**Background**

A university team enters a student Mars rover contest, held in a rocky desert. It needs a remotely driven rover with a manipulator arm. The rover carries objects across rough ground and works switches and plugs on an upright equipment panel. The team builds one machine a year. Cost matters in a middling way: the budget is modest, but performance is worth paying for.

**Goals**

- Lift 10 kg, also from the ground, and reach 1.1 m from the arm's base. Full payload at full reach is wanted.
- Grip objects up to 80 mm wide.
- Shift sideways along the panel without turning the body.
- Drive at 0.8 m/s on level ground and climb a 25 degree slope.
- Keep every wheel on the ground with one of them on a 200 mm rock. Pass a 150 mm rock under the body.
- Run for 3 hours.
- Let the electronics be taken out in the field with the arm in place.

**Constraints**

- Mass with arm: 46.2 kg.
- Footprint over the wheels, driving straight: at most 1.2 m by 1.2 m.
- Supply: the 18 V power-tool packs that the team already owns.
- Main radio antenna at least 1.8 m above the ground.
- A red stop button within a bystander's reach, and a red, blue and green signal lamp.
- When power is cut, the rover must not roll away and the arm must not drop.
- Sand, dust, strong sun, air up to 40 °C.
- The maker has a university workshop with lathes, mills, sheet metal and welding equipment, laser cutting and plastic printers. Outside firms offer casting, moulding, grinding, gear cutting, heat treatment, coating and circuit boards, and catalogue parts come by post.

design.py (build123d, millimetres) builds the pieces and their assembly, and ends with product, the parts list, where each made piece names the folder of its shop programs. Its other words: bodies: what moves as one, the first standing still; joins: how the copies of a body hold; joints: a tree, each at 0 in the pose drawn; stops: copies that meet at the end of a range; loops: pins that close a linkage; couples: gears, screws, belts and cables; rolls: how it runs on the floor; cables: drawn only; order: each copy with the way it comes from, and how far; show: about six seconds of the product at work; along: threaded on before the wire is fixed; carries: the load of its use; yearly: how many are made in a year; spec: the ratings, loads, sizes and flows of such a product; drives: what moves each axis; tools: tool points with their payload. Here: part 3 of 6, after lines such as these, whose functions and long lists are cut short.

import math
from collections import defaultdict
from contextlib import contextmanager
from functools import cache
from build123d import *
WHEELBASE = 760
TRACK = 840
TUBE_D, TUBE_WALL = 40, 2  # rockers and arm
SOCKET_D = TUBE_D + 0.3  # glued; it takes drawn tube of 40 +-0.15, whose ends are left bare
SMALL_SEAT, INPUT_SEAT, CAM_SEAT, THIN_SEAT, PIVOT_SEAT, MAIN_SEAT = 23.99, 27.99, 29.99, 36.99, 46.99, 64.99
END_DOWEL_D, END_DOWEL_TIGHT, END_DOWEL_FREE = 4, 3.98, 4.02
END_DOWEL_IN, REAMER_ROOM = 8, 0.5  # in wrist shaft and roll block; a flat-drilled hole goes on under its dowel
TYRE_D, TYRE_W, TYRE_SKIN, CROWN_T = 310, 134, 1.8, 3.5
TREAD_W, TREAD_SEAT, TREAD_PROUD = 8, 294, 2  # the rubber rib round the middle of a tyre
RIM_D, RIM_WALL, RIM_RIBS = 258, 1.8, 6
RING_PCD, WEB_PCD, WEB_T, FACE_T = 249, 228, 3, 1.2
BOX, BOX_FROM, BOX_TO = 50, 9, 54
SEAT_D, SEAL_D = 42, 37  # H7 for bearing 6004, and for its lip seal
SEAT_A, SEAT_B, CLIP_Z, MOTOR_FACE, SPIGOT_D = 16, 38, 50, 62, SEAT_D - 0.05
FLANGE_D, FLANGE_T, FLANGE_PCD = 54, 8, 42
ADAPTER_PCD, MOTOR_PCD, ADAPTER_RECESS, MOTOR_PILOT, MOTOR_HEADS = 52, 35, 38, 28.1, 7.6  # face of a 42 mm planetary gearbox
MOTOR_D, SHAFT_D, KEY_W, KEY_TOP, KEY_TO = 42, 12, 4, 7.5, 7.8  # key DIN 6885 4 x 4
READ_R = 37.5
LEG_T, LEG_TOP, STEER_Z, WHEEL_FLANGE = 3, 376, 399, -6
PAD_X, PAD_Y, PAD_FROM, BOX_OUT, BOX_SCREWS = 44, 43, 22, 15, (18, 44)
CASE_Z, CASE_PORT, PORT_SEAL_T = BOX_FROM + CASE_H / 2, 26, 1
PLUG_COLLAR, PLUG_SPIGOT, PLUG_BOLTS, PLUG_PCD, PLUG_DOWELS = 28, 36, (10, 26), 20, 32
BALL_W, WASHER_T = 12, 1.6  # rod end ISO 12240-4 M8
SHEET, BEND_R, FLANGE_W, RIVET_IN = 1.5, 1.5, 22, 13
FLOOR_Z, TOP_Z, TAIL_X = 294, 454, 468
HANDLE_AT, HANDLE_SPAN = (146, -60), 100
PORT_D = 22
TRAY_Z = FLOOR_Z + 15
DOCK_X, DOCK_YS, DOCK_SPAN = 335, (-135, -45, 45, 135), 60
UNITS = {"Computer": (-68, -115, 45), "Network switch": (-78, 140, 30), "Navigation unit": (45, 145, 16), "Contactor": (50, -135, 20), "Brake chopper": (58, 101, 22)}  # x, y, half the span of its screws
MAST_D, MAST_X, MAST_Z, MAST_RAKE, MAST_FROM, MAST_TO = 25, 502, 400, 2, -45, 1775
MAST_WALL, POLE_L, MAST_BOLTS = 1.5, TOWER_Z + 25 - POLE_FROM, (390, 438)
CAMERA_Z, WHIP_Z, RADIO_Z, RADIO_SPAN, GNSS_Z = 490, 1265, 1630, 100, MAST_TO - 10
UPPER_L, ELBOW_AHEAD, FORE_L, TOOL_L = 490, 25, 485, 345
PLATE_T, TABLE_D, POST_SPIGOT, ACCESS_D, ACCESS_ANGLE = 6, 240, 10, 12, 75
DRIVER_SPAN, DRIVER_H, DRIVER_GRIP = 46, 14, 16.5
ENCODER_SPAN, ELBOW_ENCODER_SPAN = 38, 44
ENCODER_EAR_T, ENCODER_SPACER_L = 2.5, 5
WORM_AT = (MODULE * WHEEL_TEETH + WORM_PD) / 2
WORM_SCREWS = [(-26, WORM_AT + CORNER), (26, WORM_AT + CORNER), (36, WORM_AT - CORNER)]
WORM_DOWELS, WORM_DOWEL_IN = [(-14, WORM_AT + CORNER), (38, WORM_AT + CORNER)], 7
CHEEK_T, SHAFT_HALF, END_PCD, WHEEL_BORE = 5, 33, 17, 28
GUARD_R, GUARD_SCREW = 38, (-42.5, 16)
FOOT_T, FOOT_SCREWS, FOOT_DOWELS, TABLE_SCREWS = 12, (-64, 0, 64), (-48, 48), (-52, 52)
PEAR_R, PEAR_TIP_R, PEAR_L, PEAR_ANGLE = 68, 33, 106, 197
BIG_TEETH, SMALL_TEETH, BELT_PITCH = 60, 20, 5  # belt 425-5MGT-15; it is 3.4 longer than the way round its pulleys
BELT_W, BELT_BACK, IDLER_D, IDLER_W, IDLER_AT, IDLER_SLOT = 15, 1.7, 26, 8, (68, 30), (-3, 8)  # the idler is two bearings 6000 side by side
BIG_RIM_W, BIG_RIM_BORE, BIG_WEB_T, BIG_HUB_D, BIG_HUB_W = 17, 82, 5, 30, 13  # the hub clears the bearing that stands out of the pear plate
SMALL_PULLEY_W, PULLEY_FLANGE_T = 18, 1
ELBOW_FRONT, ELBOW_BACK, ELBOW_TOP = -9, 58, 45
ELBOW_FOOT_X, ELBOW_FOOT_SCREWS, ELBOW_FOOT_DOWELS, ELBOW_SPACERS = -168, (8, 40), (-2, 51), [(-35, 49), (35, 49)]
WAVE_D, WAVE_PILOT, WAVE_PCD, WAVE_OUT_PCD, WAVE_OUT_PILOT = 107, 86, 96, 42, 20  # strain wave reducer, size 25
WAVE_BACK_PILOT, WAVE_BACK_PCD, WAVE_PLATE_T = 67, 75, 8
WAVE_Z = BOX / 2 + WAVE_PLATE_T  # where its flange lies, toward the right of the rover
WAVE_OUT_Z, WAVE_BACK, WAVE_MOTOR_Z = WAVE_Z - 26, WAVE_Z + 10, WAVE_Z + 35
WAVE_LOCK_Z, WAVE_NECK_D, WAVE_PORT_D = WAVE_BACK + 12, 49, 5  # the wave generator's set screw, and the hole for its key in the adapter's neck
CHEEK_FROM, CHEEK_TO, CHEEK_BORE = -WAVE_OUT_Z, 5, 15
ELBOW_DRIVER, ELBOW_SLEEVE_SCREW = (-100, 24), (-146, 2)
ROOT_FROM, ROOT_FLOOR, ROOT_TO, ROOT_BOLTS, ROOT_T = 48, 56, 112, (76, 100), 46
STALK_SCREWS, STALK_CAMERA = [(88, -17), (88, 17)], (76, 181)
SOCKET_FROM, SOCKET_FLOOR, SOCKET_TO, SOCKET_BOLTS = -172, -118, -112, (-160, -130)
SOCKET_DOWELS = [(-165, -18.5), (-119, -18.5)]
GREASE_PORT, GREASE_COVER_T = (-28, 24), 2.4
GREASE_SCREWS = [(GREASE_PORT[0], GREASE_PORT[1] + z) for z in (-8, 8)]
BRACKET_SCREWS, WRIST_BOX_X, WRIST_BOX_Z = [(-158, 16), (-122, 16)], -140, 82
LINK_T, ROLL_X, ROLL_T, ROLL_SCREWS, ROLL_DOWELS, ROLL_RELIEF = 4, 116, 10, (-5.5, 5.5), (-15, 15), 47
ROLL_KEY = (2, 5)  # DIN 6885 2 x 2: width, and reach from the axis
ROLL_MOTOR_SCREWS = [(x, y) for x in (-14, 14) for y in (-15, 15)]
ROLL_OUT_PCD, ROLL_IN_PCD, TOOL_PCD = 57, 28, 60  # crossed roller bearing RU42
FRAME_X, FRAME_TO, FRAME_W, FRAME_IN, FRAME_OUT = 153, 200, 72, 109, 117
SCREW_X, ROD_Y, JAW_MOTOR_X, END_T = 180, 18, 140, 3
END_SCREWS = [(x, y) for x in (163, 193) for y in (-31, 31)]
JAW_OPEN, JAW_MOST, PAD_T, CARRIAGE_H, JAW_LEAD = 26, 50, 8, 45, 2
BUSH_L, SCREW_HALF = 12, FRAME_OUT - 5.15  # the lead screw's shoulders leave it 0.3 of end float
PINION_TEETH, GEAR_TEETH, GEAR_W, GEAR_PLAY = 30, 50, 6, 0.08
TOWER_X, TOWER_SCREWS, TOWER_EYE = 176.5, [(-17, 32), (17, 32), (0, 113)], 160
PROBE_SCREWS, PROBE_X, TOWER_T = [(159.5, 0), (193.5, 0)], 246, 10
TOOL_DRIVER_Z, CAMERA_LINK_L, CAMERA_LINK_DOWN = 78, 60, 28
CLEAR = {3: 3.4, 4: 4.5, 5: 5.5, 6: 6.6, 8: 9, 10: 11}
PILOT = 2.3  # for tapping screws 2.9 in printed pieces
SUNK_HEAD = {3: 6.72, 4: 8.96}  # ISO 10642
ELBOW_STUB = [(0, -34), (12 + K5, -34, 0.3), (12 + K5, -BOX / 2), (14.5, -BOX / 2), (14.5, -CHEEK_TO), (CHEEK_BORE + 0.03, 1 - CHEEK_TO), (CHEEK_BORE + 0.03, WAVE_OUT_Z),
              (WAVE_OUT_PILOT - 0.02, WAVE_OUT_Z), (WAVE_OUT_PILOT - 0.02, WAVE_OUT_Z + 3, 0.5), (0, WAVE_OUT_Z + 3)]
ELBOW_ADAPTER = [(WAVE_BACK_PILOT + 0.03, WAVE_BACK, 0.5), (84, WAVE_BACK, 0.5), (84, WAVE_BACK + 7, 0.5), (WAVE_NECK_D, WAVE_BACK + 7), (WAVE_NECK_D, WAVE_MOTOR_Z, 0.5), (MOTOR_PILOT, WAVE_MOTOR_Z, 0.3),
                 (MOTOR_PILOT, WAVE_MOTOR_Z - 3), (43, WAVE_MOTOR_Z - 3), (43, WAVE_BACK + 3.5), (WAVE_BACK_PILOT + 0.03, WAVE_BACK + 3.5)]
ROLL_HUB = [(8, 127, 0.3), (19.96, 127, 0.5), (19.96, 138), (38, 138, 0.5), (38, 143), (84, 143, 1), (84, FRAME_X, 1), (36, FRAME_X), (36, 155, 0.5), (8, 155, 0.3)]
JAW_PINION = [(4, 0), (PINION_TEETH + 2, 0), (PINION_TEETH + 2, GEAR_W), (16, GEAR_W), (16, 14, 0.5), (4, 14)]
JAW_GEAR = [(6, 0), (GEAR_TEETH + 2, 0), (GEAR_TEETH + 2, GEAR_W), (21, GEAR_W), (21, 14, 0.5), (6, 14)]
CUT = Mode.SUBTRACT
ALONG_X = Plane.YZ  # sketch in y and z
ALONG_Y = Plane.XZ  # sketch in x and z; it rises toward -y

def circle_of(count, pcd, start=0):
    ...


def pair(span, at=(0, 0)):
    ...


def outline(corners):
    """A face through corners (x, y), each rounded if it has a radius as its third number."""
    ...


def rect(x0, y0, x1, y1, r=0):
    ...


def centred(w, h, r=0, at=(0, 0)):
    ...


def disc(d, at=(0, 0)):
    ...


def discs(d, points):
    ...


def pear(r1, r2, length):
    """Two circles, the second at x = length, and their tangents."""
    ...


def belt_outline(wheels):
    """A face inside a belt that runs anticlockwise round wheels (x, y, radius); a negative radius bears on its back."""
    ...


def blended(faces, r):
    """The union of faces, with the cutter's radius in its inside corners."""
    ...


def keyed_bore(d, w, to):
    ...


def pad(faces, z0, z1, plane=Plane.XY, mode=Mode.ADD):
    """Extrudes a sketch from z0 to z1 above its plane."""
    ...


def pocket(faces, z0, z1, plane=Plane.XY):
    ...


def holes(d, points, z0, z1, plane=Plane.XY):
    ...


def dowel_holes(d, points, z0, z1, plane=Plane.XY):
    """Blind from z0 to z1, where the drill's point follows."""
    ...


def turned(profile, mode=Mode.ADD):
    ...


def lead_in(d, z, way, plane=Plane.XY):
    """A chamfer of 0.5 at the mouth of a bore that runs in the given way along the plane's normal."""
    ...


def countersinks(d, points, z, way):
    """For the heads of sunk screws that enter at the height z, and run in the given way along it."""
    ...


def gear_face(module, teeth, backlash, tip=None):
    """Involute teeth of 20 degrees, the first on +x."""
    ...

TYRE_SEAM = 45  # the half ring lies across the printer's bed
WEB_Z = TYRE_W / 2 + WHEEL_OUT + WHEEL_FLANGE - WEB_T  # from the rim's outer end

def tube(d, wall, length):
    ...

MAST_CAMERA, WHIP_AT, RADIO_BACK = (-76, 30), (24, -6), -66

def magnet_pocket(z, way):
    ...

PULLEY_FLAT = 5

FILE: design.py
@cache
def make_elbow_adapter():
    """Centres the gearmotor on the reducer's input"""
    with BuildPart() as part:
        turned(ELBOW_ADAPTER)
        holes(CLEAR[5], circle_of(4, WAVE_BACK_PCD, 45), WAVE_BACK, WAVE_BACK + 7)
        holes(CLEAR[4], circle_of(4, MOTOR_PCD), WAVE_MOTOR_Z - 3, WAVE_MOTOR_Z)
        holes(WAVE_PORT_D, [(0, WAVE_LOCK_Z)], 0, WAVE_NECK_D / 2, ALONG_X)
    return part.part


@cache
def make_elbow_stub():
    """Its head centres the forearm on the reducer; its other end carries the encoder's magnet"""
    with BuildPart() as part:
        turned(ELBOW_STUB)
        magnet_pocket(ELBOW_STUB[0][1], 1)
    return part.part


@cache
def make_elbow_sleeve():
    """Closes the front and back of the elbow; z runs along the arm."""
    bottom, half = ELBOW_FOOT_X + FOOT_T, BOX / 2 - 0.1
    x, z = ELBOW_SLEEVE_SCREW
    with BuildPart() as part:
        pad(rect(ELBOW_FRONT, -half, ELBOW_BACK, half), bottom, -68)
        pad(rect(ELBOW_BACK - 1.8, -half, ELBOW_BACK, half), bottom, -54)
        pocket(rect(ELBOW_FRONT + 1.8, 1.8 - half, ELBOW_BACK - 1.8, half - 1.8), bottom, -68)
        pad(rect(ELBOW_FRONT, -half, z + 4.5, half), bottom, x + 5)
        holes(PILOT, [(z, x)], -half, half, ALONG_Y)
    return part.part


def driver_cover(length, width, height, side=None, both=False):
    """An open hood with two posts that clamp a motor driver; z counts from the mounting face."""
    pad(centred(length, width, 3), 0, height)
    pocket(centred(length - 3.6, width - 3.6, 1.5), 0, height - 2.1)
    pocket(centred(14, 26, 5, (0, 2)), -length, length, ALONG_X)  # for the leads
    if side is not None:
        pocket(centred(14, 26, 5, (side, 2)), -width, width * both, ALONG_Y)
    pad(discs(11.4, pair(DRIVER_SPAN)), DRIVER_H, height)
    holes(CLEAR[3], pair(DRIVER_SPAN), DRIVER_H, height)
    holes(6.5, pair(DRIVER_SPAN), DRIVER_GRIP, height)


@cache
def make_base_cover():
    with BuildPart() as part:
        driver_cover(68, 48, 36)
        pad(disc(14, (0, 20)), -24, -26, ALONG_Y)
        holes(6, [(0, 20)], -20, -26, ALONG_Y)
    return part.part


@cache
def make_driver_cover():
    with BuildPart() as part:
        driver_cover(68, 48, 24, 10, True)
    return part.part


@cache
def make_elbow_cover():
    with BuildPart() as part:
        driver_cover(72, 72, 22, 16)
    return part.part


@cache
def make_wrist_cover():
    with BuildPart() as part:
        driver_cover(100, 68, 45)
    return part.part


# ---------------------------------------------------------------- forearm

FORE_TUBE_L = FORE_L + SOCKET_FLOOR - ROOT_FLOOR


def root_outline():
    return blended([blended([disc(66), rect(0, -20, ROOT_FROM + 1, 20)], 8), rect(ROOT_FROM, -ROOT_T / 2, ROOT_TO, ROOT_T / 2)], 2.8)


@cache
def make_forearm_root():
    """A socket for the tube, with a cheek that is bolted to the output of the elbow's reducer; y is down."""
    half = ROOT_T / 2
    with BuildPart() as part:
        pad(root_outline(), CHEEK_FROM, CHEEK_TO)
        pad(rect(ROOT_FROM, -half, ROOT_TO, half), -half, half)
        holes(CHEEK_BORE, [(0, 0)], CHEEK_FROM, CHEEK_TO)
        holes(CLEAR[8], circle_of(8, WAVE_OUT_PCD), CHEEK_FROM, CHEEK_TO)
        holes(SOCKET_D, [(0, 0)], ROOT_FLOOR, ROOT_TO, ALONG_X)
        lead_in(SOCKET_D, ROOT_TO, -1, ALONG_X)
        holes(CLEAR[5], [(x, 0) for x in ROOT_BOLTS], -half, half)
        holes(3, STALK_SCREWS, -half, 8 - half, ALONG_Y)
    return part.part


@cache
def make_forearm_tube():
    """z runs from the elbow."""
    with BuildPart() as part:
        tube(TUBE_D, TUBE_WALL, FORE_TUBE_L)
        holes(CLEAR[5], [(0, x - ROOT_FLOOR) for x in ROOT_BOLTS + tuple(FORE_L + x for x in SOCKET_BOLTS)], -TUBE_D, TUBE_D, ALONG_X)
    return part.part


STALK_HALF = 28


@cache
def make_camera_stalk():
    """A frame round the forearm's root, with a post and the lug of the arm camera."""
    inner = ROOT_T / 2 + 0.2
    with BuildPart() as part:
        pad(rect(64, -27, 118, 48, 3), -STALK_HALF, STALK_HALF, ALONG_Y)
        pocket(centred(2 * inner, 2 * inner, 0, (0, 0.2)), 60, 120, ALONG_X)
        pocket(rect(-25, 26, 25, 45, 2), 64, 120, ALONG_X)
        pocket(rect(68, -20, 110, 20, 2), -STALK_HALF, STALK_HALF, ALONG_Y)
        pad(outline([(67, 46), (82, 46), (56, 197, 3), (42, 195, 3)]), -STALK_HALF, -STALK_HALF + 20, ALONG_Y)
        pad(outline([(50, 196), (90, 187, 2), (85, 168, 2), (52, 174)]), -STALK_HALF, -STALK_HALF + 4, ALONG_Y)
        holes(CLEAR[3], [STALK_CAMERA], -STALK_HALF, 0, ALONG_Y)
        holes(CLEAR[3], STALK_SCREWS, -27, 0)
    return part.part


@cache
def make_wrist_socket():
    with BuildPart() as part:
        pad(centred(BOX, BOX), SOCKET_FROM, SOCKET_TO, ALONG_X)
        holes(SOCKET_D, [(0, 0)], SOCKET_FROM, SOCKET_FLOOR, ALONG_X)
        lead_in(SOCKET_D, SOCKET_FROM, 1, ALONG_X)
        holes(CLEAR[5], [(x, 0) for x in SOCKET_BOLTS], -BOX, BOX, ALONG_Y)
        for side in (-1, 1):
            dowel_holes(END_DOWEL_TIGHT, SOCKET_DOWELS, side * BOX / 2, side * (BOX / 2 - WORM_DOWEL_IN), ALONG_Y)
    return part.part


@cache
def make_wrist_plate():
    top = WORM_AT + BOX / 2
    with BuildPart() as part:
        pad(outline([(SOCKET_FROM, -26, 2), (26, -26, 24), (26, 6, 8), (45, 22, 4), (45, top, 6), (SOCKET_TO, top, 3), (SOCKET_TO, 26, 3), (SOCKET_FROM, 26, 2)]), 0, CHEEK_T)
        holes(THIN_SEAT, [(0, 0)], 0, CHEEK_T)
        holes(CLEAR[4], WORM_SCREWS, 0, CHEEK_T)
        holes(CLEAR[5], [(x, 0) for x in SOCKET_BOLTS], 0, CHEEK_T)
        holes(END_DOWEL_FREE, WORM_DOWELS + SOCKET_DOWELS, 0, CHEEK_T)
        holes(3, BRACKET_SCREWS + GREASE_SCREWS + [(-READ_R, 0)], 0, CHEEK_T)
        holes(CLEAR[3], [GUARD_SCREW], 0, CHEEK_T)
        holes(CLEAR[6], [GREASE_PORT], 0, CHEEK_T)
    return part.part


@cache
def make_grease_cover():
    """Closes the hole through which the wrist's worm wheel is greased; it is thin, so that the link passes over it."""
    with BuildPart() as part:
        pad(centred(19, 26, 2, GREASE_PORT), 0, GREASE_COVER_T)
        holes(CLEAR[3], GREASE_SCREWS, 0, GREASE_COVER_T)
        countersinks(3, GREASE_SCREWS, GREASE_COVER_T, -1)
    return part.part


CHEEK_OUT = BOX / 2 + CHEEK_T


@cache
def make_wrist_bracket():
    """Straddles the wrist motor, and is the floor of the driver box."""
    with BuildPart() as part:
        pad(centred(100, 68, 3, (WRIST_BOX_X, 0)), WRIST_BOX_Z - 6, WRIST_BOX_Z)
        for side in (-1, 1):
            pad(rect(-166, 7, -114, WRIST_BOX_Z - 6), side * CHEEK_OUT, side * (CHEEK_OUT + 4), ALONG_Y)
        holes(CLEAR[3], BRACKET_SCREWS, -BOX, BOX, ALONG_Y)
        holes(4, pair(DRIVER_SPAN, (WRIST_BOX_X, 0)), WRIST_BOX_Z - 6, WRIST_BOX_Z)
    return part.part


# ---------------------------------------------------------------- wrist and gripper

@cache
def make_wrist_link():
    """The half disc covers the side of the worm wheel's guard."""
    with BuildPart() as part:
        pad(rect(-22, -20, ROLL_X + ROLL_T, 20, 3), 0, LINK_T)
        pad(disc(104) & outline([(-60, -4), (60, -4), (60, -60), (-60, -60)]), 0, LINK_T)
        holes(CLEAR[4], circle_of(4, END_PCD, 45) + [(ROLL_X + ROLL_T / 2 - 0.5, z) for z in ROLL_SCREWS], 0, LINK_T)
        holes(6, [(0, 0), (70, 0), (95, 0)], 0, LINK_T)
        holes(END_DOWEL_FREE, circle_of(2, END_PCD, 90) + [(ROLL_X + ROLL_T / 2 - 0.5, z) for z in ROLL_DOWELS], 0, LINK_T)
    return part.part


ROLL_HALF = 36


@cache
def make_roll_block():
    """x is the tool's up, z runs along the tool."""
    with BuildPart() as part:
        pad(centred(2 * ROLL_HALF, 2 * SHAFT_HALF, 3), 0, ROLL_T)
        holes(14, [(0, 0)], 0, ROLL_T)
        holes(ROLL_RELIEF, [(0, 0)], ROLL_T - 1, ROLL_T)  # the bearing's inner ring turns clear of it
        holes(3, ROLL_MOTOR_SCREWS + circle_of(6, ROLL_OUT_PCD, 90), 0, ROLL_T)
        holes(3, [(0, ROLL_T / 2)], ROLL_HALF, ROLL_HALF - 10, ALONG_X)
        for side in (-1, 1):
            holes(4, [(x, ROLL_T / 2 - 0.5) for x in ROLL_SCREWS], side * SHAFT_HALF, side * (SHAFT_HALF - 9.5), ALONG_Y)
            holes(END_DOWEL_TIGHT, [(x, ROLL_T / 2 - 0.5) for x in ROLL_DOWELS], side * SHAFT_HALF, side * (SHAFT_HALF - END_DOWEL_IN - REAMER_ROOM), ALONG_Y)
    return part.part

@cache
def make_roll_hood():
    """Covers the plugs of the roll motor."""
    with BuildPart() as part:
        pad(outline([(86, 23), (ROLL_X - 0.3, 23), (ROLL_X - 0.3, ROLL_HALF), (ROLL_X + ROLL_T, ROLL_HALF), (ROLL_X + ROLL_T, 52, 0.5), (86, 52, 4)]), -SHAFT_HALF, SHAFT_HALF, ALONG_Y)
        pocket(rect(88.4, 2.4 - SHAFT_HALF, ROLL_X - 2.7, SHAFT_HALF - 2.4, 1), 23, 49.6)
        holes(16, [(102, 37)], -SHAFT_HALF, 0, ALONG_Y)
        holes(CLEAR[3], [(ROLL_X + ROLL_T / 2, 0)], ROLL_HALF, 52)
        holes(6.2, [(ROLL_X + ROLL_T / 2, 0)], ROLL_HALF + 5, 52)
    return part.part


@cache
def make_roll_hub():
    with BuildPart() as part:
        turned(ROLL_HUB)
        pocket(rect(0, -ROLL_KEY[0] / 2, ROLL_KEY[1], ROLL_KEY[0] / 2), 127, 155)
        holes(CLEAR[3], circle_of(6, ROLL_IN_PCD, 30), 138, 155)
        holes(4, circle_of(4, TOOL_PCD, 45), 143, FRAME_X)
    return part.part


TOWER_HOLES = [(TOWER_X + x, side * z) for side in (-1, 1) for x, z in TOWER_SCREWS]
TOOL_DRIVER_SCREWS = [(0, TOOL_DRIVER_Z + z) for z, _ in pair(DRIVER_SPAN)]


@cache
def make_gripper_frame():
    """An open trough; its end walls hold the guide rods and the lead screw's bearings."""
    half, back = FRAME_W / 2, FRAME_X + 6
    lights = [outline([(166, z0, 3), (187, z0 + 4, 3), (187, z1 - 4, 3), (166, z1, 3)]) for z0, z1 in ((-102, -72), (-66, -40), (-24, 24), (40, 66), (72, 102))]
    with BuildPart() as part:
        pad(centred(FRAME_W, 2 * FRAME_OUT, 2), FRAME_X, FRAME_TO, ALONG_X)
        pocket(centred(FRAME_W - 14, 2 * FRAME_IN), back, FRAME_TO, ALONG_X)
        pocket(lights, -half, half, ALONG_Y)
        pocket([disc(36.3), rect(-22, -100, 22, -40, 6)], FRAME_X, back, ALONG_X)
        holes(CLEAR[4], circle_of(4, TOOL_PCD, 45), FRAME_X, back, ALONG_X)
        holes(4, TOOL_DRIVER_SCREWS, FRAME_X, back, ALONG_X)
        holes(PILOT, TOWER_HOLES + PROBE_SCREWS, -half, 10 - half, ALONG_Y)
        for side in (-1, 1):
            inner, outer = side * FRAME_IN, side * FRAME_OUT
            pocket(discs(8.15, [(SCREW_X, -ROD_Y), (SCREW_X, ROD_Y)]) + [rect(SCREW_X - 4.5, -4.5, FRAME_TO + 5, 4.5, 4)], inner, outer)
            holes(13.2, [(SCREW_X, 0)], outer - side * 5.4, outer)
            holes(PILOT, END_SCREWS, outer - side * 12, outer)
    return part.part


@cache
def make_gripper_cap():
    with BuildPart() as part:
        pad(rect(FRAME_X + 3, -FRAME_W / 2, FRAME_TO, FRAME_W / 2, 3), 0, END_T)
        holes(10.5, [(SCREW_X, 0)], 0, END_T)
        holes(CLEAR[3], END_SCREWS, 0, END_T)
    return part.part


JAW_MOTOR_SCREWS = [(JAW_MOTOR_X, -8.5), (JAW_MOTOR_X, 8.5)]


@cache
def make_jaw_motor_plate():
    half = FRAME_W / 2
    with BuildPart() as part:
        pad(outline([(126, -14, 3), (FRAME_X, -14, 2), (FRAME_X, -half, 3), (FRAME_TO, -half, 3), (FRAME_TO, half, 3), (FRAME_X, half, 3), (FRAME_X, 14, 2), (126, 14, 3)]), 0, END_T)
        holes(10.5, [(SCREW_X, 0)], 0, END_T)
        holes(7.2, [(JAW_MOTOR_X, 0)], 0, END_T)
        holes(CLEAR[3], END_SCREWS + JAW_MOTOR_SCREWS, 0, END_T)
    return part.part


GEAR_Z = -FRAME_OUT - END_T - 3  # the gears hang from here


@cache
def make_gear_cover():
    """Encloses the jaw gears, and shrouds the motor above them."""
    top, bottom = -FRAME_OUT - END_T, -146
    with BuildPart() as part:
        pad([rect(120, -20, 160, 20, 4), rect(150, -FRAME_W / 2, 210, FRAME_W / 2, 10)], bottom, top)
        pad(outline([(120, -20, 4), (FRAME_X - 1, -20), (FRAME_X - 1, 20), (120, 20, 4)]), top, -72)
        pocket([rect(122, -18, 165, 18, 2), disc(54, (SCREW_X, 0))], bottom + 2.1, -72)
        holes(CLEAR[3], END_SCREWS, bottom, top)
        holes(6.2, END_SCREWS, bottom, top - 4)
    return part.part


@cache
def make_jaw_pinion():
    with BuildPart() as part:
        turned(JAW_PINION)
        pocket(disc(40) - gear_face(1, PINION_TEETH, GEAR_PLAY), 0, GEAR_W)
        holes(3, [(0, 10)], 0, 10, ALONG_X)
    return part.part


@cache
def make_jaw_gear():
    with BuildPart() as part:
        turned(JAW_GEAR)
        pocket(disc(60) - gear_face(1, GEAR_TEETH, GEAR_PLAY), 0, GEAR_W)
        holes(3, [(0, 10)], 0, 11, ALONG_X)
    return part.part


NUT_SCREWS = pair(16, (SCREW_X, 0))


@cache
def make_finger():
    """The carriage on its rods, and an open, tapered blade; z counts from the pad's back."""
    lights = [outline([(222, 8, 2), (262, 8, 2), (222, 42, 2)]), outline([(272, 9, 2), (272, 38, 2), (236, 43, 2)]), outline([(280, 14, 2), (326, 22, 2), (280, 34, 2)])]
    with BuildPart() as part:
        pad(outline([(166, -28, 4), (196, -28, 4), (208, -11), (208, 11), (196, 28, 4), (166, 28, 4)]), 0, CARRIAGE_H)
        pad(outline([(203, 0), (TOOL_L, 0), (TOOL_L, 28, 3), (330, 37, 6), (222, 58, 3), (203, 58, 2)]), -11, 11, ALONG_Y)
        pocket(lights, -11, 11, ALONG_Y)
        holes(9, [(SCREW_X, -ROD_Y), (SCREW_X, ROD_Y)], 0, CARRIAGE_H)
        for z in (0, CARRIAGE_H - BUSH_L):
            holes(10.2, [(SCREW_X, -ROD_Y), (SCREW_X, ROD_Y)], z, z + BUSH_L)
        holes(10.4, [(SCREW_X, 0)], 0, CARRIAGE_H)
        holes(PILOT, NUT_SCREWS, CARRIAGE_H - 12, CARRIAGE_H)
    return part.part


@cache
def make_finger_pad():
    with BuildPart() as part:
        pad(rect(212, -11, TOOL_L, 11, 3), -PAD_T, 0)
    return part.part


@cache
def make_camera_tower():
    """A lattice A-frame; y runs out from the tool's axis."""
    lights = [outline([(-10, 40, 2), (10, 40, 2), (0, 66, 2)]), outline([(-11, 102, 2), (0, 74, 2), (11, 102, 2)]), outline([(-8, 121, 2), (8, 121, 2), (0, 148, 2)])]
    with BuildPart() as part:
        pad(outline([(-23.5, 20, 3), (23.5, 20, 3), (14, 172, 8), (-14, 172, 8)]), 0, TOWER_T)
        pocket(lights, 0, TOWER_T)
        holes(CLEAR[3], TOWER_SCREWS + [(0, TOWER_EYE)], 0, TOWER_T)
    return part.part


@cache
def make_camera_link():
    with BuildPart() as part:
        pad(pear(10, 9, CAMERA_LINK_L), 0, LINK_T)
        holes(CLEAR[3], [(0, 0), (CAMERA_LINK_L, 0)], 0, LINK_T)
    return part.part


@cache
def make_probe_bracket():
    with BuildPart() as part:
        pad(outline([(FRAME_X, -12, 2), (220, -12, 2), (228, -8, 2), (PROBE_X + 16, -8, 2), (PROBE_X + 16, 8, 2), (228, 8, 2), (220, 12, 2), (FRAME_X, 12, 2)]), 0, LINK_T)
        holes(CLEAR[3], PROBE_SCREWS + pair(16, (PROBE_X, 0)), 0, LINK_T)
    return part.part


# ---------------------------------------------------------------- standard parts

CAP_HEAD = {3: (5.5, 2.5), 4: (7, 3), 5: (8.5, 4), 6: (10, 5), 8: (13, 6), 10: (16, 8)}  # head, key
BUTTON_HEAD = {3: (5.7, 2), 4: (7.6, 2.5), 5: (9.5, 3)}
SUNK_SOCKET = {3: (2, 1.1), 4: (2.5, 1.5)}  # key, depth
LOCK_NUT = {3: (5.5, 2.4, 4), 4: (7, 3.2, 5), 5: (8, 4.7, 6.2)}  # flats, hexagon, height
HEAD_PROUD = 0.7  # of the screws in a crossed roller bearing's counterbores
THIN_NUT = {6: (10, 3.2), 8: (13, 4)}
PITCH = {3: 0.5, 4: 0.7, 5: 0.8, 6: 1, 8: 1.25, 10: 1.5, 22: 1.5}


def hexagon(flats):
    return outline(circle_of(6, flats / math.cos(math.pi / 6)))


def shank(d, length):
    return [(d, 0), (d, -length, min(0.12 * d, 0.6)), (0, -length)]


@cache
def make_cap_screw(d, length):
    head, key = CAP_HEAD[d]
    with BuildPart() as part:
        turned([(0, d), (head, d, 0.1 * d), (head, 0)] + shank(d, length))
        pocket(hexagon(key), 0.45 * d, d)
    return part.part


@cache
def make_button_screw(d, length):
    head, key = BUTTON_HEAD[d]
    with BuildPart() as part:
        turned([(0, 0.55 * d), (0.8 * d, 0.55 * d), (0.91 * head, 0.22 * d), (head, 0.08 * d), (head, 0)] + shank(d, length))
        pocket(hexagon(key), 0.22 * d, d)
    return part.part


@cache
def make_sunk_screw(d, length):
    key, depth = SUNK_SOCKET[d]
    with BuildPart() as part:
        turned([(0, 0), (SUNK_HEAD[d], 0), (d, (d - SUNK_HEAD[d]) / 2), *shank(d, length)[1:]])
        pocket(hexagon(key), -depth, 0)
    return part.part


@cache
def make_tapping_screw(length):
    with BuildPart() as part:
        turned([(0, 2.4), (3.6, 2.4), (5.5, 1.4), (5.5, 0), (2.9, 0), (2.9, 2.3 - length), (0.6, -length), (0, -length)])
        pocket([centred(3, 0.7), centred(0.7, 3)], 1.1, 2.4)
    return part.part


@cache
def make_set_screw(d, length):
    with BuildPart() as part:
        turned([(0, 0)] + shank(d, length))
        pocket(hexagon(d / 2), -0.5 * d, 0)
    return part.part


@cache
def make_lock_nut(d):
    flats, body, height = LOCK_NUT[d]
    with BuildPart() as part:
        pad(hexagon(flats), 0, body)
        turned([(0, body), (0.94 * flats, body), (0.8 * flats, height), (0, height)])
        holes(d, [(0, 0)], 0, height)
    return part.part


@cache
def make_thin_nut(d):
    flats, height = THIN_NUT[d]
    with BuildPart() as part:
        pad(hexagon(flats), 0, height)
        holes(d, [(0, 0)], 0, height)
    return part.part


@cache
def make_sleeve(bore, d, z0, z1):
    """Washers, inserts, standoffs, bushes, pins, rods and magnets."""
    with BuildPart() as part:
        turned([(bore, z0), (d, z0), (d, z1), (bore, z1)] if bore else [(0, z0), (d, z0, 0.05 * d), (d, z1, 0.05 * d), (0, z1)])
    return part.part


@cache
def make_clinch_nut():
    with BuildPart() as part:
        turned([(4, -0.9), (5.4, -0.9), (5.4, 0), (7.9, 0), (7.9, 2), (4, 2)])
    return part.part


@cache
def make_rivet():
    with BuildPart() as part:
        turned([(0, 2.4), (4.6, 1.6), (7, 0), (4, 0), (4, -3), (7, -3), (4.6, -4.6), (0, -5.4)])
    return part.part


def race_d(bore, d):
    return 22.5 if (bore, d) == (17, 30) else round(bore + 0.32 * (d - bore), 1)


@cache
def make_inner_ring(bore, d, width):
    with BuildPart() as part:
        turned([(bore, 0, 0.3), (race_d(bore, d), 0), (race_d(bore, d), width), (bore, width, 0.3)])
    return part.part


@cache
def make_outer_ring(bore, d, width, flange=0, flange_t=1.5):
    foot = [(d + flange, 0), (d + flange, flange_t), (d, flange_t)] if flange else [(d, 0, 0.3)]
    with BuildPart() as part:
        turned([(race_d(bore, d) + 0.1, 0), *foot, (d, width, 0.3), (race_d(bore, d) + 0.1, width)])
    return part.part


@cache
def make_circlip(groove, thickness=1.2):
    with BuildPart() as part:
        pad(disc(groove + 5.4, (-0.7, 0)), 0, thickness)
        pad(discs(4, [(groove / 2 + 1.6, -3.2), (groove / 2 + 1.6, 3.2)]), 0, thickness)
        pocket([disc(groove), rect(0, -1, groove, 1)], 0, thickness)
    return part.part


@cache
def make_lip_seal():
    with BuildPart() as part:
        turned([(SEAL_D, 0), (SEAL_D, 7), (35, 7), (35, 1.5), (29, 1.5), (27.5, 5.5), (26, 5.5), (26, 4.5), (27.5, 0)])
    return part.part


@cache
def make_grommet():
    with BuildPart() as part:
        turned([(15, -3), (24.4, -3, 1), (24.4, 0), (PORT_D, 0), (PORT_D, SHEET), (24.4, SHEET), (24.4, SHEET + 3, 1), (15, SHEET + 3)])
    return part.part


@cache
def make_blanking_plug():
    with BuildPart() as part:
        turned([(0, 1), (ACCESS_D + 3, 1, 0.5), (ACCESS_D + 3, 0), (ACCESS_D, 0), (ACCESS_D, -2.4), (ACCESS_D + 1, -2.4), (ACCESS_D - 1, -5), (ACCESS_D - 3, -5), (ACCESS_D - 3, 0), (0, 0)])
    return part.part


@cache
def make_sealing_plug():
    d = WAVE_PORT_D
    with BuildPart() as part:
        turned([(0, 1), (d + 3, 1, 0.4), (d + 3, 0), (d, 0), (d, -3.3), (d + 1, -3.3), (d - 1, -5), (0, -5)])
    return part.part


@cache
def make_tray_damper():
    """A rubber bobbin with a tapped plate at each end."""
    height = TRAY_Z - FLOOR_Z
    with BuildPart() as part:
        turned([(0, 0), (15, 0, 1), (15, height, 0.5), (0, height)])
        for z in (0, height - 6):
            holes(4, [(0, 0)], z, z + 6)
    return part.part


@cache
def make_rod_end():
    with BuildPart() as part:
        pad(disc(24), -4.5, 4.5)
        pad(disc(8), 9, 42, ALONG_X)
        Sphere(8.03, mode=CUT)
    return part.part


@cache
def make_rod_end_ball():
    with BuildPart() as part:
        Sphere(8)
        pad(disc(20), -BALL_W / 2, BALL_W / 2, mode=Mode.INTERSECT)
        holes(8.05, [(0, 0)], -BALL_W, BALL_W)
    return part.part


# ---------------------------------------------------------------- bought units

@cache
def make_gearmotor(gearbox, motor, brake):
    """Planetary gearbox, flat brushless motor with Hall sensors, and power-off brake, from the mounting face up."""
    end = [(MOTOR_D - 2, gearbox + motor), (MOTOR_D - 2, gearbox + motor + brake, 1)] if brake else []
    with BuildPart() as part:
        turned([(SHAFT_D, -2), (28, -2), (28, 0), (MOTOR_D, 0, 0.5), (MOTOR_D, gearbox), (MOTOR_D - 2, gearbox), (MOTOR_D - 2, gearbox + 2), (MOTOR_D, gearbox + 2), (MOTOR_D, gearbox + motor, 0.5),
                *end, (0, gearbox + motor + brake), (0, 10), (18, 10), (18, 6), (SHAFT_D, 6)])
        holes(4, circle_of(4, MOTOR_PCD), 0, 9)
    return part.part


@cache
def make_gearmotor_shaft():
    with BuildPart() as part:
        turned([(0, -28), (SHAFT_D - 0.02, -28, 0.5), (SHAFT_D - 0.02, 6.02), (17.9, 6.02), (17.9, 9.98), (0, 9.98)])
        pad(rect(0, 0.01 - KEY_W / 2, KEY_TOP, KEY_W / 2 - 0.01), -22, -4)
    return part.part


@cache
def make_wave_case():
    """The strain wave reducer's case, with its circular spline and crossed roller bearing."""
    with BuildPart() as part:
        turned([(57.1, WAVE_OUT_Z + 2), (WAVE_PILOT - 0.02, WAVE_OUT_Z + 2, 0.5), (WAVE_PILOT - 0.02, WAVE_Z), (WAVE_D, WAVE_Z, 0.5), (WAVE_D, WAVE_BACK, 0.5), (WAVE_BACK_PILOT, WAVE_BACK),
                (WAVE_BACK_PILOT, WAVE_BACK + 3, 0.5), (40.1, WAVE_BACK + 3), (40.1, WAVE_Z + 0.1), (57.1, WAVE_Z + 0.1)])
        holes(CLEAR[5], circle_of(10, WAVE_PCD), WAVE_Z, WAVE_BACK)
        holes(5, circle_of(4, WAVE_BACK_PCD, 45), WAVE_BACK - 11, WAVE_BACK)
    return part.part


@cache
def make_wave_output():
    with BuildPart() as part:
        turned([(WAVE_OUT_PILOT, WAVE_OUT_Z, 0.3), (57, WAVE_OUT_Z, 0.5), (57, WAVE_Z), (0, WAVE_Z), (0, WAVE_OUT_Z + 4), (WAVE_OUT_PILOT, WAVE_OUT_Z + 4)])
        holes(8, circle_of(8, WAVE_OUT_PCD), WAVE_OUT_Z, WAVE_OUT_Z + 12)
    return part.part


@cache
def make_wave_generator():
    with BuildPart() as part:
        turned([(SHAFT_D, WAVE_Z + 0.2), (40, WAVE_Z + 0.2), (40, WAVE_BACK + 3), (26, WAVE_BACK + 3), (26, WAVE_BACK + 16, 0.5), (SHAFT_D, WAVE_BACK + 16, 0.3)])
        pocket(rect(0, -KEY_W / 2, KEY_TO, KEY_W / 2), WAVE_Z, WAVE_BACK + 16)
        holes(4, [(0, WAVE_LOCK_Z)], KEY_TO, WAVE_NECK_D / 2, ALONG_X)
    return part.part


@cache
def make_roll_motor():
    with BuildPart() as part:
        pad(rect(-38, -20, 20, 20, 3), ROLL_X - 30, ROLL_X)
        pad(disc(30, (0, ROLL_X - 15)), -95, -38, ALONG_X)
        holes(8, [(0, 0)], ROLL_X - 10, ROLL_X)
        holes(14, [(0, 0)], ROLL_X - 10, ROLL_X - 6)
        holes(CLEAR[3], ROLL_MOTOR_SCREWS, ROLL_X - 30, ROLL_X)
        holes(6.2, ROLL_MOTOR_SCREWS, ROLL_X - 30, ROLL_X - 24)
    return part.part


@cache
def make_roll_motor_shaft():
    with BuildPart() as part:
        turned([(0, ROLL_X - 9.98), (13.9, ROLL_X - 9.98), (13.9, ROLL_X - 6.02), (7.98, ROLL_X - 6.02), (7.98, 142, 0.5), (0, 142)])
        pad(rect(0, -0.99, 4.8, 0.99), 128, 140)
    return part.part


@cache
def make_jaw_motor():
    with BuildPart() as part:
        turned([(4, -2.5), (7, -2.5), (7, 0), (25, 0), (25, 22), (24.4, 22), (24.4, 62, 1), (0, 62), (0, 6), (4, 6)])
        holes(3, [(0, y) for _, y in JAW_MOTOR_SCREWS], 0, 5)
    return part.part


@cache
def make_jaw_motor_shaft():
    with BuildPart() as part:
        pad(disc(3.98), -20, 6)
        pocket(rect(-3, -3, -1.5, 3), -20, -8)
    return part.part


@cache
def make_lead_screw():
    with BuildPart() as part:
        turned([(0, GEAR_Z - 14), (5.98, GEAR_Z - 14, 0.5), (5.98, -FRAME_OUT), (6.004, -FRAME_OUT), (6.004, -SCREW_HALF), (8, -SCREW_HALF), (8, SCREW_HALF), (6.004, SCREW_HALF), (6.004, FRAME_OUT, 0.3), (0, FRAME_OUT)])
        pocket(rect(2.5, -4, 5, 4), GEAR_Z - 14, GEAR_Z - 4)
    return part.part


@cache
def make_lead_nut():
    with BuildPart() as part:
        turned([(8.02, -11.5), (10.2, -11.5), (10.2, 0), (22, 0), (22, 3.5), (8.02, 3.5)])
        holes(CLEAR[3], pair(16), 0, 3.5)
    return part.part


@cache
def make_rangefinder():
    with BuildPart() as part:
        pad(centred(30, 22, 1), 0, 18)
        pad(disc(12, (0, 9)), 15, 28, ALONG_X)
        holes(8, [(0, 9)], 27, 28, ALONG_X)
        holes(3, pair(16), 0, 5.5)
    return part.part


@cache
def make_roller_ring(bore, d, height, pcd, count, screw, start):
    """The outer ring of a crossed roller bearing, counterbored from above."""
    with BuildPart() as part:
        turned([(bore, 0), (d, 0, 0.5), (d, height, 0.5), (bore, height)])
        holes(CLEAR[screw], circle_of(count, pcd, start), 0, height)
        holes(CAP_HEAD[screw][0] + 1, circle_of(count, pcd, start), height - screw + HEAD_PROUD, height)
    return part.part


@cache
def make_roller_hub(bore, d, height, pcd, count, screw, start):
    """Its inner ring, tapped."""
    with BuildPart() as part:
        turned([(bore, 0), (d, 0), (d, height), (bore, height)])
        holes(screw, circle_of(count, pcd, start), 0, height)
    return part.part


def pulley_d(teeth):
    return teeth * BELT_PITCH / math.pi - 1.14


@cache
def make_pulley(teeth, width):
    """z counts from the belt's middle."""
    half = width / 2
    with BuildPart() as part:
        pad(disc(pulley_d(teeth)), -half, half)
        holes(3.3, circle_of(teeth, pulley_d(teeth) - 0.9), -half, half)
        if teeth == BIG_TEETH:
            for side in (-1, 1):
                holes(BIG_RIM_BORE, [(0, 0)], side * BIG_WEB_T / 2, side * half)
            pad(disc(BIG_HUB_D), -BIG_HUB_W / 2, BIG_HUB_W / 2)
            holes(22, circle_of(6, 58), -half, half)
            pocket(disc(12.05) - rect(PULLEY_FLAT + 0.02, -6, 7, 6), -half, half)
        else:
            for side in (-1, 1):  # flanges
                pad(disc(35), side * (half - PULLEY_FLANGE_T), side * half)
            pocket(keyed_bore(SHAFT_D + 0.02, KEY_W, KEY_TO), -half, half)
    return part.part


@cache
def make_belt():
    big, small = pulley_d(BIG_TEETH) / 2, pulley_d(SMALL_TEETH) / 2
    back, face = (belt_outline([(0, 0, big + out), (PEAR_L, 0, small + out), (*IDLER_AT, out - BELT_BACK - IDLER_D / 2)]) for out in (BELT_BACK, 0))
    with BuildPart() as part:
        pad(back, -BELT_W / 2, BELT_W / 2)
        pocket(face, -BELT_W / 2, BELT_W / 2)
    return part.part


@cache
def make_encoder():
    """Its chip lies behind the recess between the ears."""
    with BuildPart() as part:
        pad(centred(ENCODER_SPAN + 8, 9, 4), 0, ENCODER_EAR_T)
        turned([(0, 1), (20, 1), (20, 0), (26, 0), (26, 7, 0.5), (12, 7), (12, 6), (0, 6)])
        holes(20, [(0, 0)], 0, 1)
        holes(CLEAR[3], pair(ENCODER_SPAN), 0, 2.5)
    return part.part


@cache
def make_elbow_encoder():
    with BuildPart() as part:
        turned([(0, 4), (38, 4), (38, 0), (52, 0), (52, 12, 1), (10, 12), (10, 11), (0, 11)])
        holes(CLEAR[3], pair(ELBOW_ENCODER_SPAN), 0, 12)
    return part.part


@cache
def make_read_head():
    with BuildPart() as part:
        pad(centred(13, 20, 1), 0, 8)
        holes(CLEAR[3], [(0, 0)], 0, 8)
        holes(6.2, [(0, 0)], 4, 8)
    return part.part


@cache
def make_motor_driver():
    with BuildPart() as part:
        pad(centred(56, 40, 2), 0, DRIVER_H)
        pocket([centred(2, 26, 0, (x, 0)) for x in range(-12, 13, 6)], 8, DRIVER_H)
        holes(CLEAR[3], pair(DRIVER_SPAN), 0, DRIVER_H)
    return part.part


@cache
def make_harness_hub():
    with BuildPart() as part:
        pad(centred(56, 44, 4), 0, DRIVER_H + 2)
        holes(CLEAR[3], pair(DRIVER_SPAN), 0, DRIVER_H + 2)
    return part.part


@cache
def make_camera():
    with BuildPart() as part:
        pad(centred(24, 24, 2), 0, 22)
        pad(disc(14, (0, 11)), 12, 20, ALONG_X)
        holes(9, [(0, 11)], 19, 20, ALONG_X)
        holes(3, [(0, 0)], 0, 7)
    return part.part


@cache
def make_case(length, width, height, half, fins=0):
    """Computer, switch, converter, brake chopper or navigation unit, screwed from below."""
    with BuildPart() as part:
        pad(centred(length, width, 4), 0, height)
        if fins:
            pocket([centred(length, 3.5, 0, (0, width * ((k + 1) / (fins + 1) - 0.5))) for k in range(fins)], height - 9, height)
        holes(4, pair(2 * half), 0, 8)
    return part.part


@cache
def make_contactor():
    with BuildPart() as part:
        pad(centred(56, 44, 8), 0, 10)
        pad(disc(42), 10, 54)
        pad(discs(6, pair(22)), 54, 66)
        holes(4, pair(2 * UNITS["Contactor"][2]), 0, 8)
    return part.part


def dock_rail(play=0):
    return outline([(side * (y + play), z) for side in (-1, 1) for y, z in [(15, 10), (15, 14 - play), (22, 14 - play), (22, 18 + play)][::side]])


@cache
def make_battery_dock():
    with BuildPart() as part:
        pad(centred(92, 62, 3), 0, 10)
        pad(dock_rail(), -36, 46, ALONG_X)
        pocket(centred(5, 21, 0, (-42, 0)), 9, 10)  # for the battery's latch
        holes(4, pair(DOCK_SPAN), 0, 8)
    return part.part


@cache
def make_battery():
    with BuildPart() as part:
        pad(outline([(-68, 10), (48, 10), (48, 78, 6), (-68, 78, 6)]), -38, 38, ALONG_Y)
        pocket(dock_rail(0.15), -36, 48, ALONG_X)
        pad(outline([(-44.4, 10), (-44.4, 9.4), (-42, 9.4), (-40, 10)]), -10, 10, ALONG_Y)
    return part.part


@cache
def make_handle():
    half = HANDLE_SPAN / 2
    with BuildPart() as part:
        pad(outline([(-half - 4, 0), (-half - 4, 20, 10), (half + 4, 20, 10), (half + 4, 0), (half - 4, 0), (half - 4, 15, 5), (4 - half, 15, 5), (4 - half, 0)]), -4, 4, ALONG_Y)
        holes(4, pair(HANDLE_SPAN), 0, 8)
    return part.part


@cache
def make_stop_button():
    with BuildPart() as part:
        turned([(0, -14), (22, -14, 1), (22, 0), (29, 0), (29, 10), (20, 10), (20, 18), (40, 18), (40, 26, 3), (0, 29)])
    return part.part


@cache
def make_switch_knob():
    with BuildPart() as part:
        turned([(0, -14), (22, -14, 1), (22, 0), (29, 0), (29, 10, 1), (0, 10)])
        pad(centred(28, 8, 3), 10, 24)
    return part.part


@cache
def make_contact_block():
    with BuildPart() as part:
        pad(centred(30, 40, 2), -SHEET - 42, -SHEET)
        holes(22, [(0, 0)], -16, -SHEET)
    return part.part


@cache
def make_arm_socket():
    """A circular connector in the deck's nose; z counts from the sheet's outer face."""
    with BuildPart() as part:
        turned([(0, -18), (PORT_D, -18, 1), (PORT_D, 0), (29, 0), (29, 3), (PORT_D, 3), (PORT_D, 13, 1), (0, 13)])
    return part.part


@cache
def make_arm_socket_nut():
    with BuildPart() as part:
        pad(hexagon(27), -SHEET - 5, -SHEET)
        holes(PORT_D, [(0, 0)], -SHEET - 5, -SHEET)
    return part.part


@cache
def make_arm_plug():
    with BuildPart() as part:
        turned([(PORT_D, 3), (28, 3, 1), (28, 20, 1), (23, 20), (23, 34), (17, 42), (0, 42), (0, 14), (PORT_D, 14)])
    return part.part


@cache
def make_tower_part(height, bore=0):
    with BuildPart() as part:
        turned([(0, 0), (42, 0, 0.6), (42, height, 0.6), (0, height)])
        if bore:
            holes(bore, [(0, 0)], 0, 25)
            holes(4, [(0, 12)], -21, 0, ALONG_X)
    return part.part


@cache
def make_whip():
    with BuildPart() as part:
        turned([(0, -16), (6, -16), (6, 0), (11, 0), (11, 36), (0, 36)])
        add(Pos(0, 0, 36) * Solid.make_sphere(6.5))
        add(Solid.make_cone(5, 3.5, 140, Plane((0, 0, 36), z_dir=(0.64, 0, 0.77))))
    return part.part


@cache
def make_gnss_antenna():
    with BuildPart() as part:
        turned([(0, -16), (6, -16), (6, 0), (11, 0), (11, 10), (28, 10, 1), (28, 60, 4), (0, 60)])
    return part.part


RADIO_SCREWS = [(y, RADIO_Z + 10 + z) for y in (-16, 16) for z in (0, RADIO_SPAN)]


@cache
def make_radio():
    with BuildPart() as part:
        pad(rect(RADIO_BACK - 50, -42, RADIO_BACK, 42, 12), RADIO_Z - 15, RADIO_Z + 175)
        holes(4, RADIO_SCREWS, RADIO_BACK - 9, RADIO_BACK, ALONG_X)
    return part.part


@cache
def make_mast_cap():
    bore = MAST_D - 2 * MAST_WALL + 0.08
    with BuildPart() as part:
        turned([(18, -12), (bore, -12, 1), (bore, 0), (MAST_D, 0), (MAST_D, 4, 1), (0, 4), (0, 1), (18, 1)])
    return part.part


@cache
def make_tie(tube_d, bundle_d, apart):
    """A cable tie round a tube and a bundle of cables."""
    with BuildPart() as part:
        pad(pear(tube_d / 2 + 1.3, bundle_d / 2 + 1.3, apart), -2.5, 2.5)
        pad(rect(-tube_d / 2 - 5, -3, -tube_d / 2, 3), -2.5, 2.5)
        pocket(pear(tube_d / 2, bundle_d / 2, apart), -2.5, 2.5)
    return part.part

# ---------------------------------------------------------------- assembly, in the order of its steps

# Every screw in a metal thread is set with medium threadlocker; worm sets and reducers are greased.

PLACES, BODIES = defaultdict(list), defaultdict(list, frame=[])
JOINS, JOINTS, COUPLES, DRIVES, LOOPS, WHEELS, ORDER = [], [], [], [], [], [], []
BENCH = [ORDER]  # the steps of the product, and of the groups that are being built aside
UP, DOWN = (0, 0, 1), (0, 0, -1)
FLIP = Rot(180, 0, 0)
SIDEWAYS = Rot(90, 0, 0)  # a plate upright, its z toward -y


def point(frame, *p):
    return [round(v, 3) + 0.0 for v in (frame * Pos(*p)).position]


def direction(frame, way=UP):
    return [round(v, 6) + 0.0 for v in (frame * Pos(*way)).position - frame.position]


def axes(x, z, origin=(0, 0, 0)):
    return Plane(origin, x_dir=x, z_dir=z).location


def copy_of(piece, body, at):
    PLACES[piece].append(at)
    BODIES[body].append(name := f"{piece}-{len(PLACES[piece])}")
    return name


def step(names, way, travel, **words):
    BENCH[-1].append({"put": names, **({} if not BENCH[-1] or "in_place" in words or "path" in words else {"from": way, "travel": travel}), **words})


def put(piece, body, *places, way=UP, travel=120, join=None, **words):
    """One step; the copies come from the given way of their own frame. join: the copy that holds them, and how."""
    names = [copy_of(piece, body, at) for at in places]
    step(names, direction(places[0], way), travel, **words)
    JOINS.extend([name, *join] for name in names if join)
    return names[0]


def put_unit(parts, at, way=UP, travel=120):
    names = [copy_of(piece, body, at) for piece, body in parts]
    step(names, direction(at, way), travel)
    return names


def fasten(piece, body, frame, points, z, side=1, **words):
    """Screws or nuts at points of a frame's sketch plane, with their heads on that side of the height z."""
    return put(piece, body, *[frame * Pos(x, y, z) * (FLIP if side < 0 else Pos()) for x, y in points], travel=float(piece.rpartition("x")[2]) + 6 if "x" in piece else 20, **words)


@contextmanager
def aside(name, frame, way=UP, travel=200, **words):
    BENCH.append([])
    yield
    ORDER.insert(sum("group" in s for s in ORDER), {"group": name, "steps": BENCH.pop()})
    step(["@" + name], direction(frame, way), travel, **words)


def bearing(size, at, inner, outer, way=UP, shaft=None, seat=None, held="press"):
    rings = put_unit([(f"Bearing {size} inner", inner), (f"Bearing {size} outer", outer)], at, way, 70)
    JOINS.extend([ring, other, held] for ring, other in zip(rings, (shaft, seat)) if other)
    return rings


def dowels(size, body, frame, points, z, holder, way=UP):
    put(f"Dowel {size}", body, *[frame * Pos(x, y, z) for x, y in points], way=way, travel=25, join=(holder, "press"))


def plug_bolts(body, plug, side):
    """Two fitted bolts at right angles draw the tube onto its plug; without them the plug comes out, and its own screws can be reached."""
    for plane, z, head in zip((ALONG_X, ALONG_Y), PLUG_BOLTS, (-1, side)):
        fasten("Button screw M5x50", body, plug * plane.location, [(0, PLUG_COLLAR + z)], head * TUBE_D / 2, head)
        fasten("Lock nut M5", body, plug * plane.location, [(0, PLUG_COLLAR + z)], -head * TUBE_D / 2, -head)


def press(*pairs):
    JOINS.extend([a, b, "press"] for a, b in pairs)


def joint(name, on, moves, frame, span=None, kind="hinge", way=UP, **words):
    JOINTS.append({"name": name, "type": kind, "on": on, "moves": moves, "at": point(frame, 0, 0, 0), "axis": direction(frame, way), **({"range": list(span)} if span else {}), **words})


def drive(name, motor, rated, peak, speed, brake=False):
    """brake: the motor has a spring brake, which closes when its power is cut."""
    DRIVES.append({"joint": name, "by": motor, "rated": rated, "peak": peak, "speed": speed, "brake": brake})


def fit_motor(name, kind, frame, fixed, turning, spin=0):
    """A gearmotor on its adapter, at the top of a housing."""
    with aside(f"{name} motor", frame, travel=60):
        put("Motor adapter", fixed, frame)
        face = frame * Pos(0, 0, MOTOR_FACE)
        motor = [copy_of(kind, fixed, face), copy_of(kind + " shaft", turning, face * Rot(0, 0, spin))]
        step(motor, direction(frame), 40)
        fasten("Cap screw M4x10", fixed, frame, circle_of(4, MOTOR_PCD), MOTOR_FACE - 3, -1)
    fasten("Cap screw M4x16", fixed, frame, circle_of(4, ADAPTER_PCD, 45), MOTOR_FACE)
    return motor


def cartridge(name, housing, kind, frame, fixed, turning):
    block = put(housing, fixed, frame)
    put("Lip seal", fixed, frame * Pos(0, 0, BOX_FROM), way=DOWN, travel=20, join=(block, "press"))
    first = bearing("6004", frame * Pos(0, 0, SEAT_A), turning, fixed)
    spindle = put("Spindle", turning, frame, way=DOWN, travel=70, join=(first[0], "press"))  # a tube through the open seat backs the inner ring
    put("Bearing spacer", fixed, frame * Pos(0, 0, SEAT_A + 12), travel=40)
    bearing("6004", frame * Pos(0, 0, SEAT_B), turning, fixed, shaft=spindle)  # pressed on by its inner ring, with the spindle's flange on the anvil
    put("Circlip 20", turning, frame * Pos(0, 0, CLIP_Z), travel=15, join=(spindle, "snap"))
    return block, spindle, fit_motor(name, kind, frame, fixed, turning)


def fit_wheel(name, frame, flipped):
    with aside(name, frame, DOWN):
        rim = put("Rim", name, frame)
        put("Wheel web", name, frame * Pos(0, 0, WEB_Z), travel=60)
        fasten("Tapping screw 2.9x13", name, frame, circle_of(RIM_RIBS, WEB_PCD, 30), WEB_Z + WEB_T)
        middle = frame * Pos(0, 0, TYRE_W / 2) * (FLIP if flipped else Pos())
        halves = [put("Tyre half", name, middle * Rot(0, 0, turn - TYRE_SEAM), way=DOWN if flipped else UP, travel=150, join=(rim, "glue")) for turn in (0, 180)]
        tread = put("Tread ring", name, frame * Pos(0, 0, (TYRE_W - TREAD_W) / 2), in_place="wound")  # stretched over the chevrons into its groove
        JOINS.extend([tread, half, "glue"] for half in halves)
        put("Bead ring", name, frame * Pos(0, 0, TYRE_W), travel=20)
        fasten("Tapping screw 2.9x13", name, frame, circle_of(3, RING_PCD, 30), TYRE_W + 3)
    fasten("Cap screw M5x10", name, frame, circle_of(4, FLANGE_PCD, 45), WEB_Z, -1)
    put("Wheel face", name, frame * Pos(0, 0, -FACE_T), way=DOWN, travel=20)
    put("Bead ring", name, frame * Pos(0, 0, -FACE_T - 3), way=DOWN, travel=20)
    fasten("Tapping screw 2.9x13", name, frame, circle_of(3, RING_PCD, 30), -FACE_T - 3, -1)
    WHEELS.append([name, tread])


def corner_frame(end, side):
    """On the floor under a steering axis, x toward the rocker's hub; and the sign of its y that points inboard."""
    return Pos(end * WHEELBASE / 2, side * TRACK / 2, 0) * Rot(0, 0, 90 + 90 * end), end * side

def case_frame(frame, inboard):
    return frame * Pos(-BOX_OUT, inboard * PAD_Y, STEER_Z + CASE_Z) * axes((-inboard, 0, 0), (0, inboard, 0))
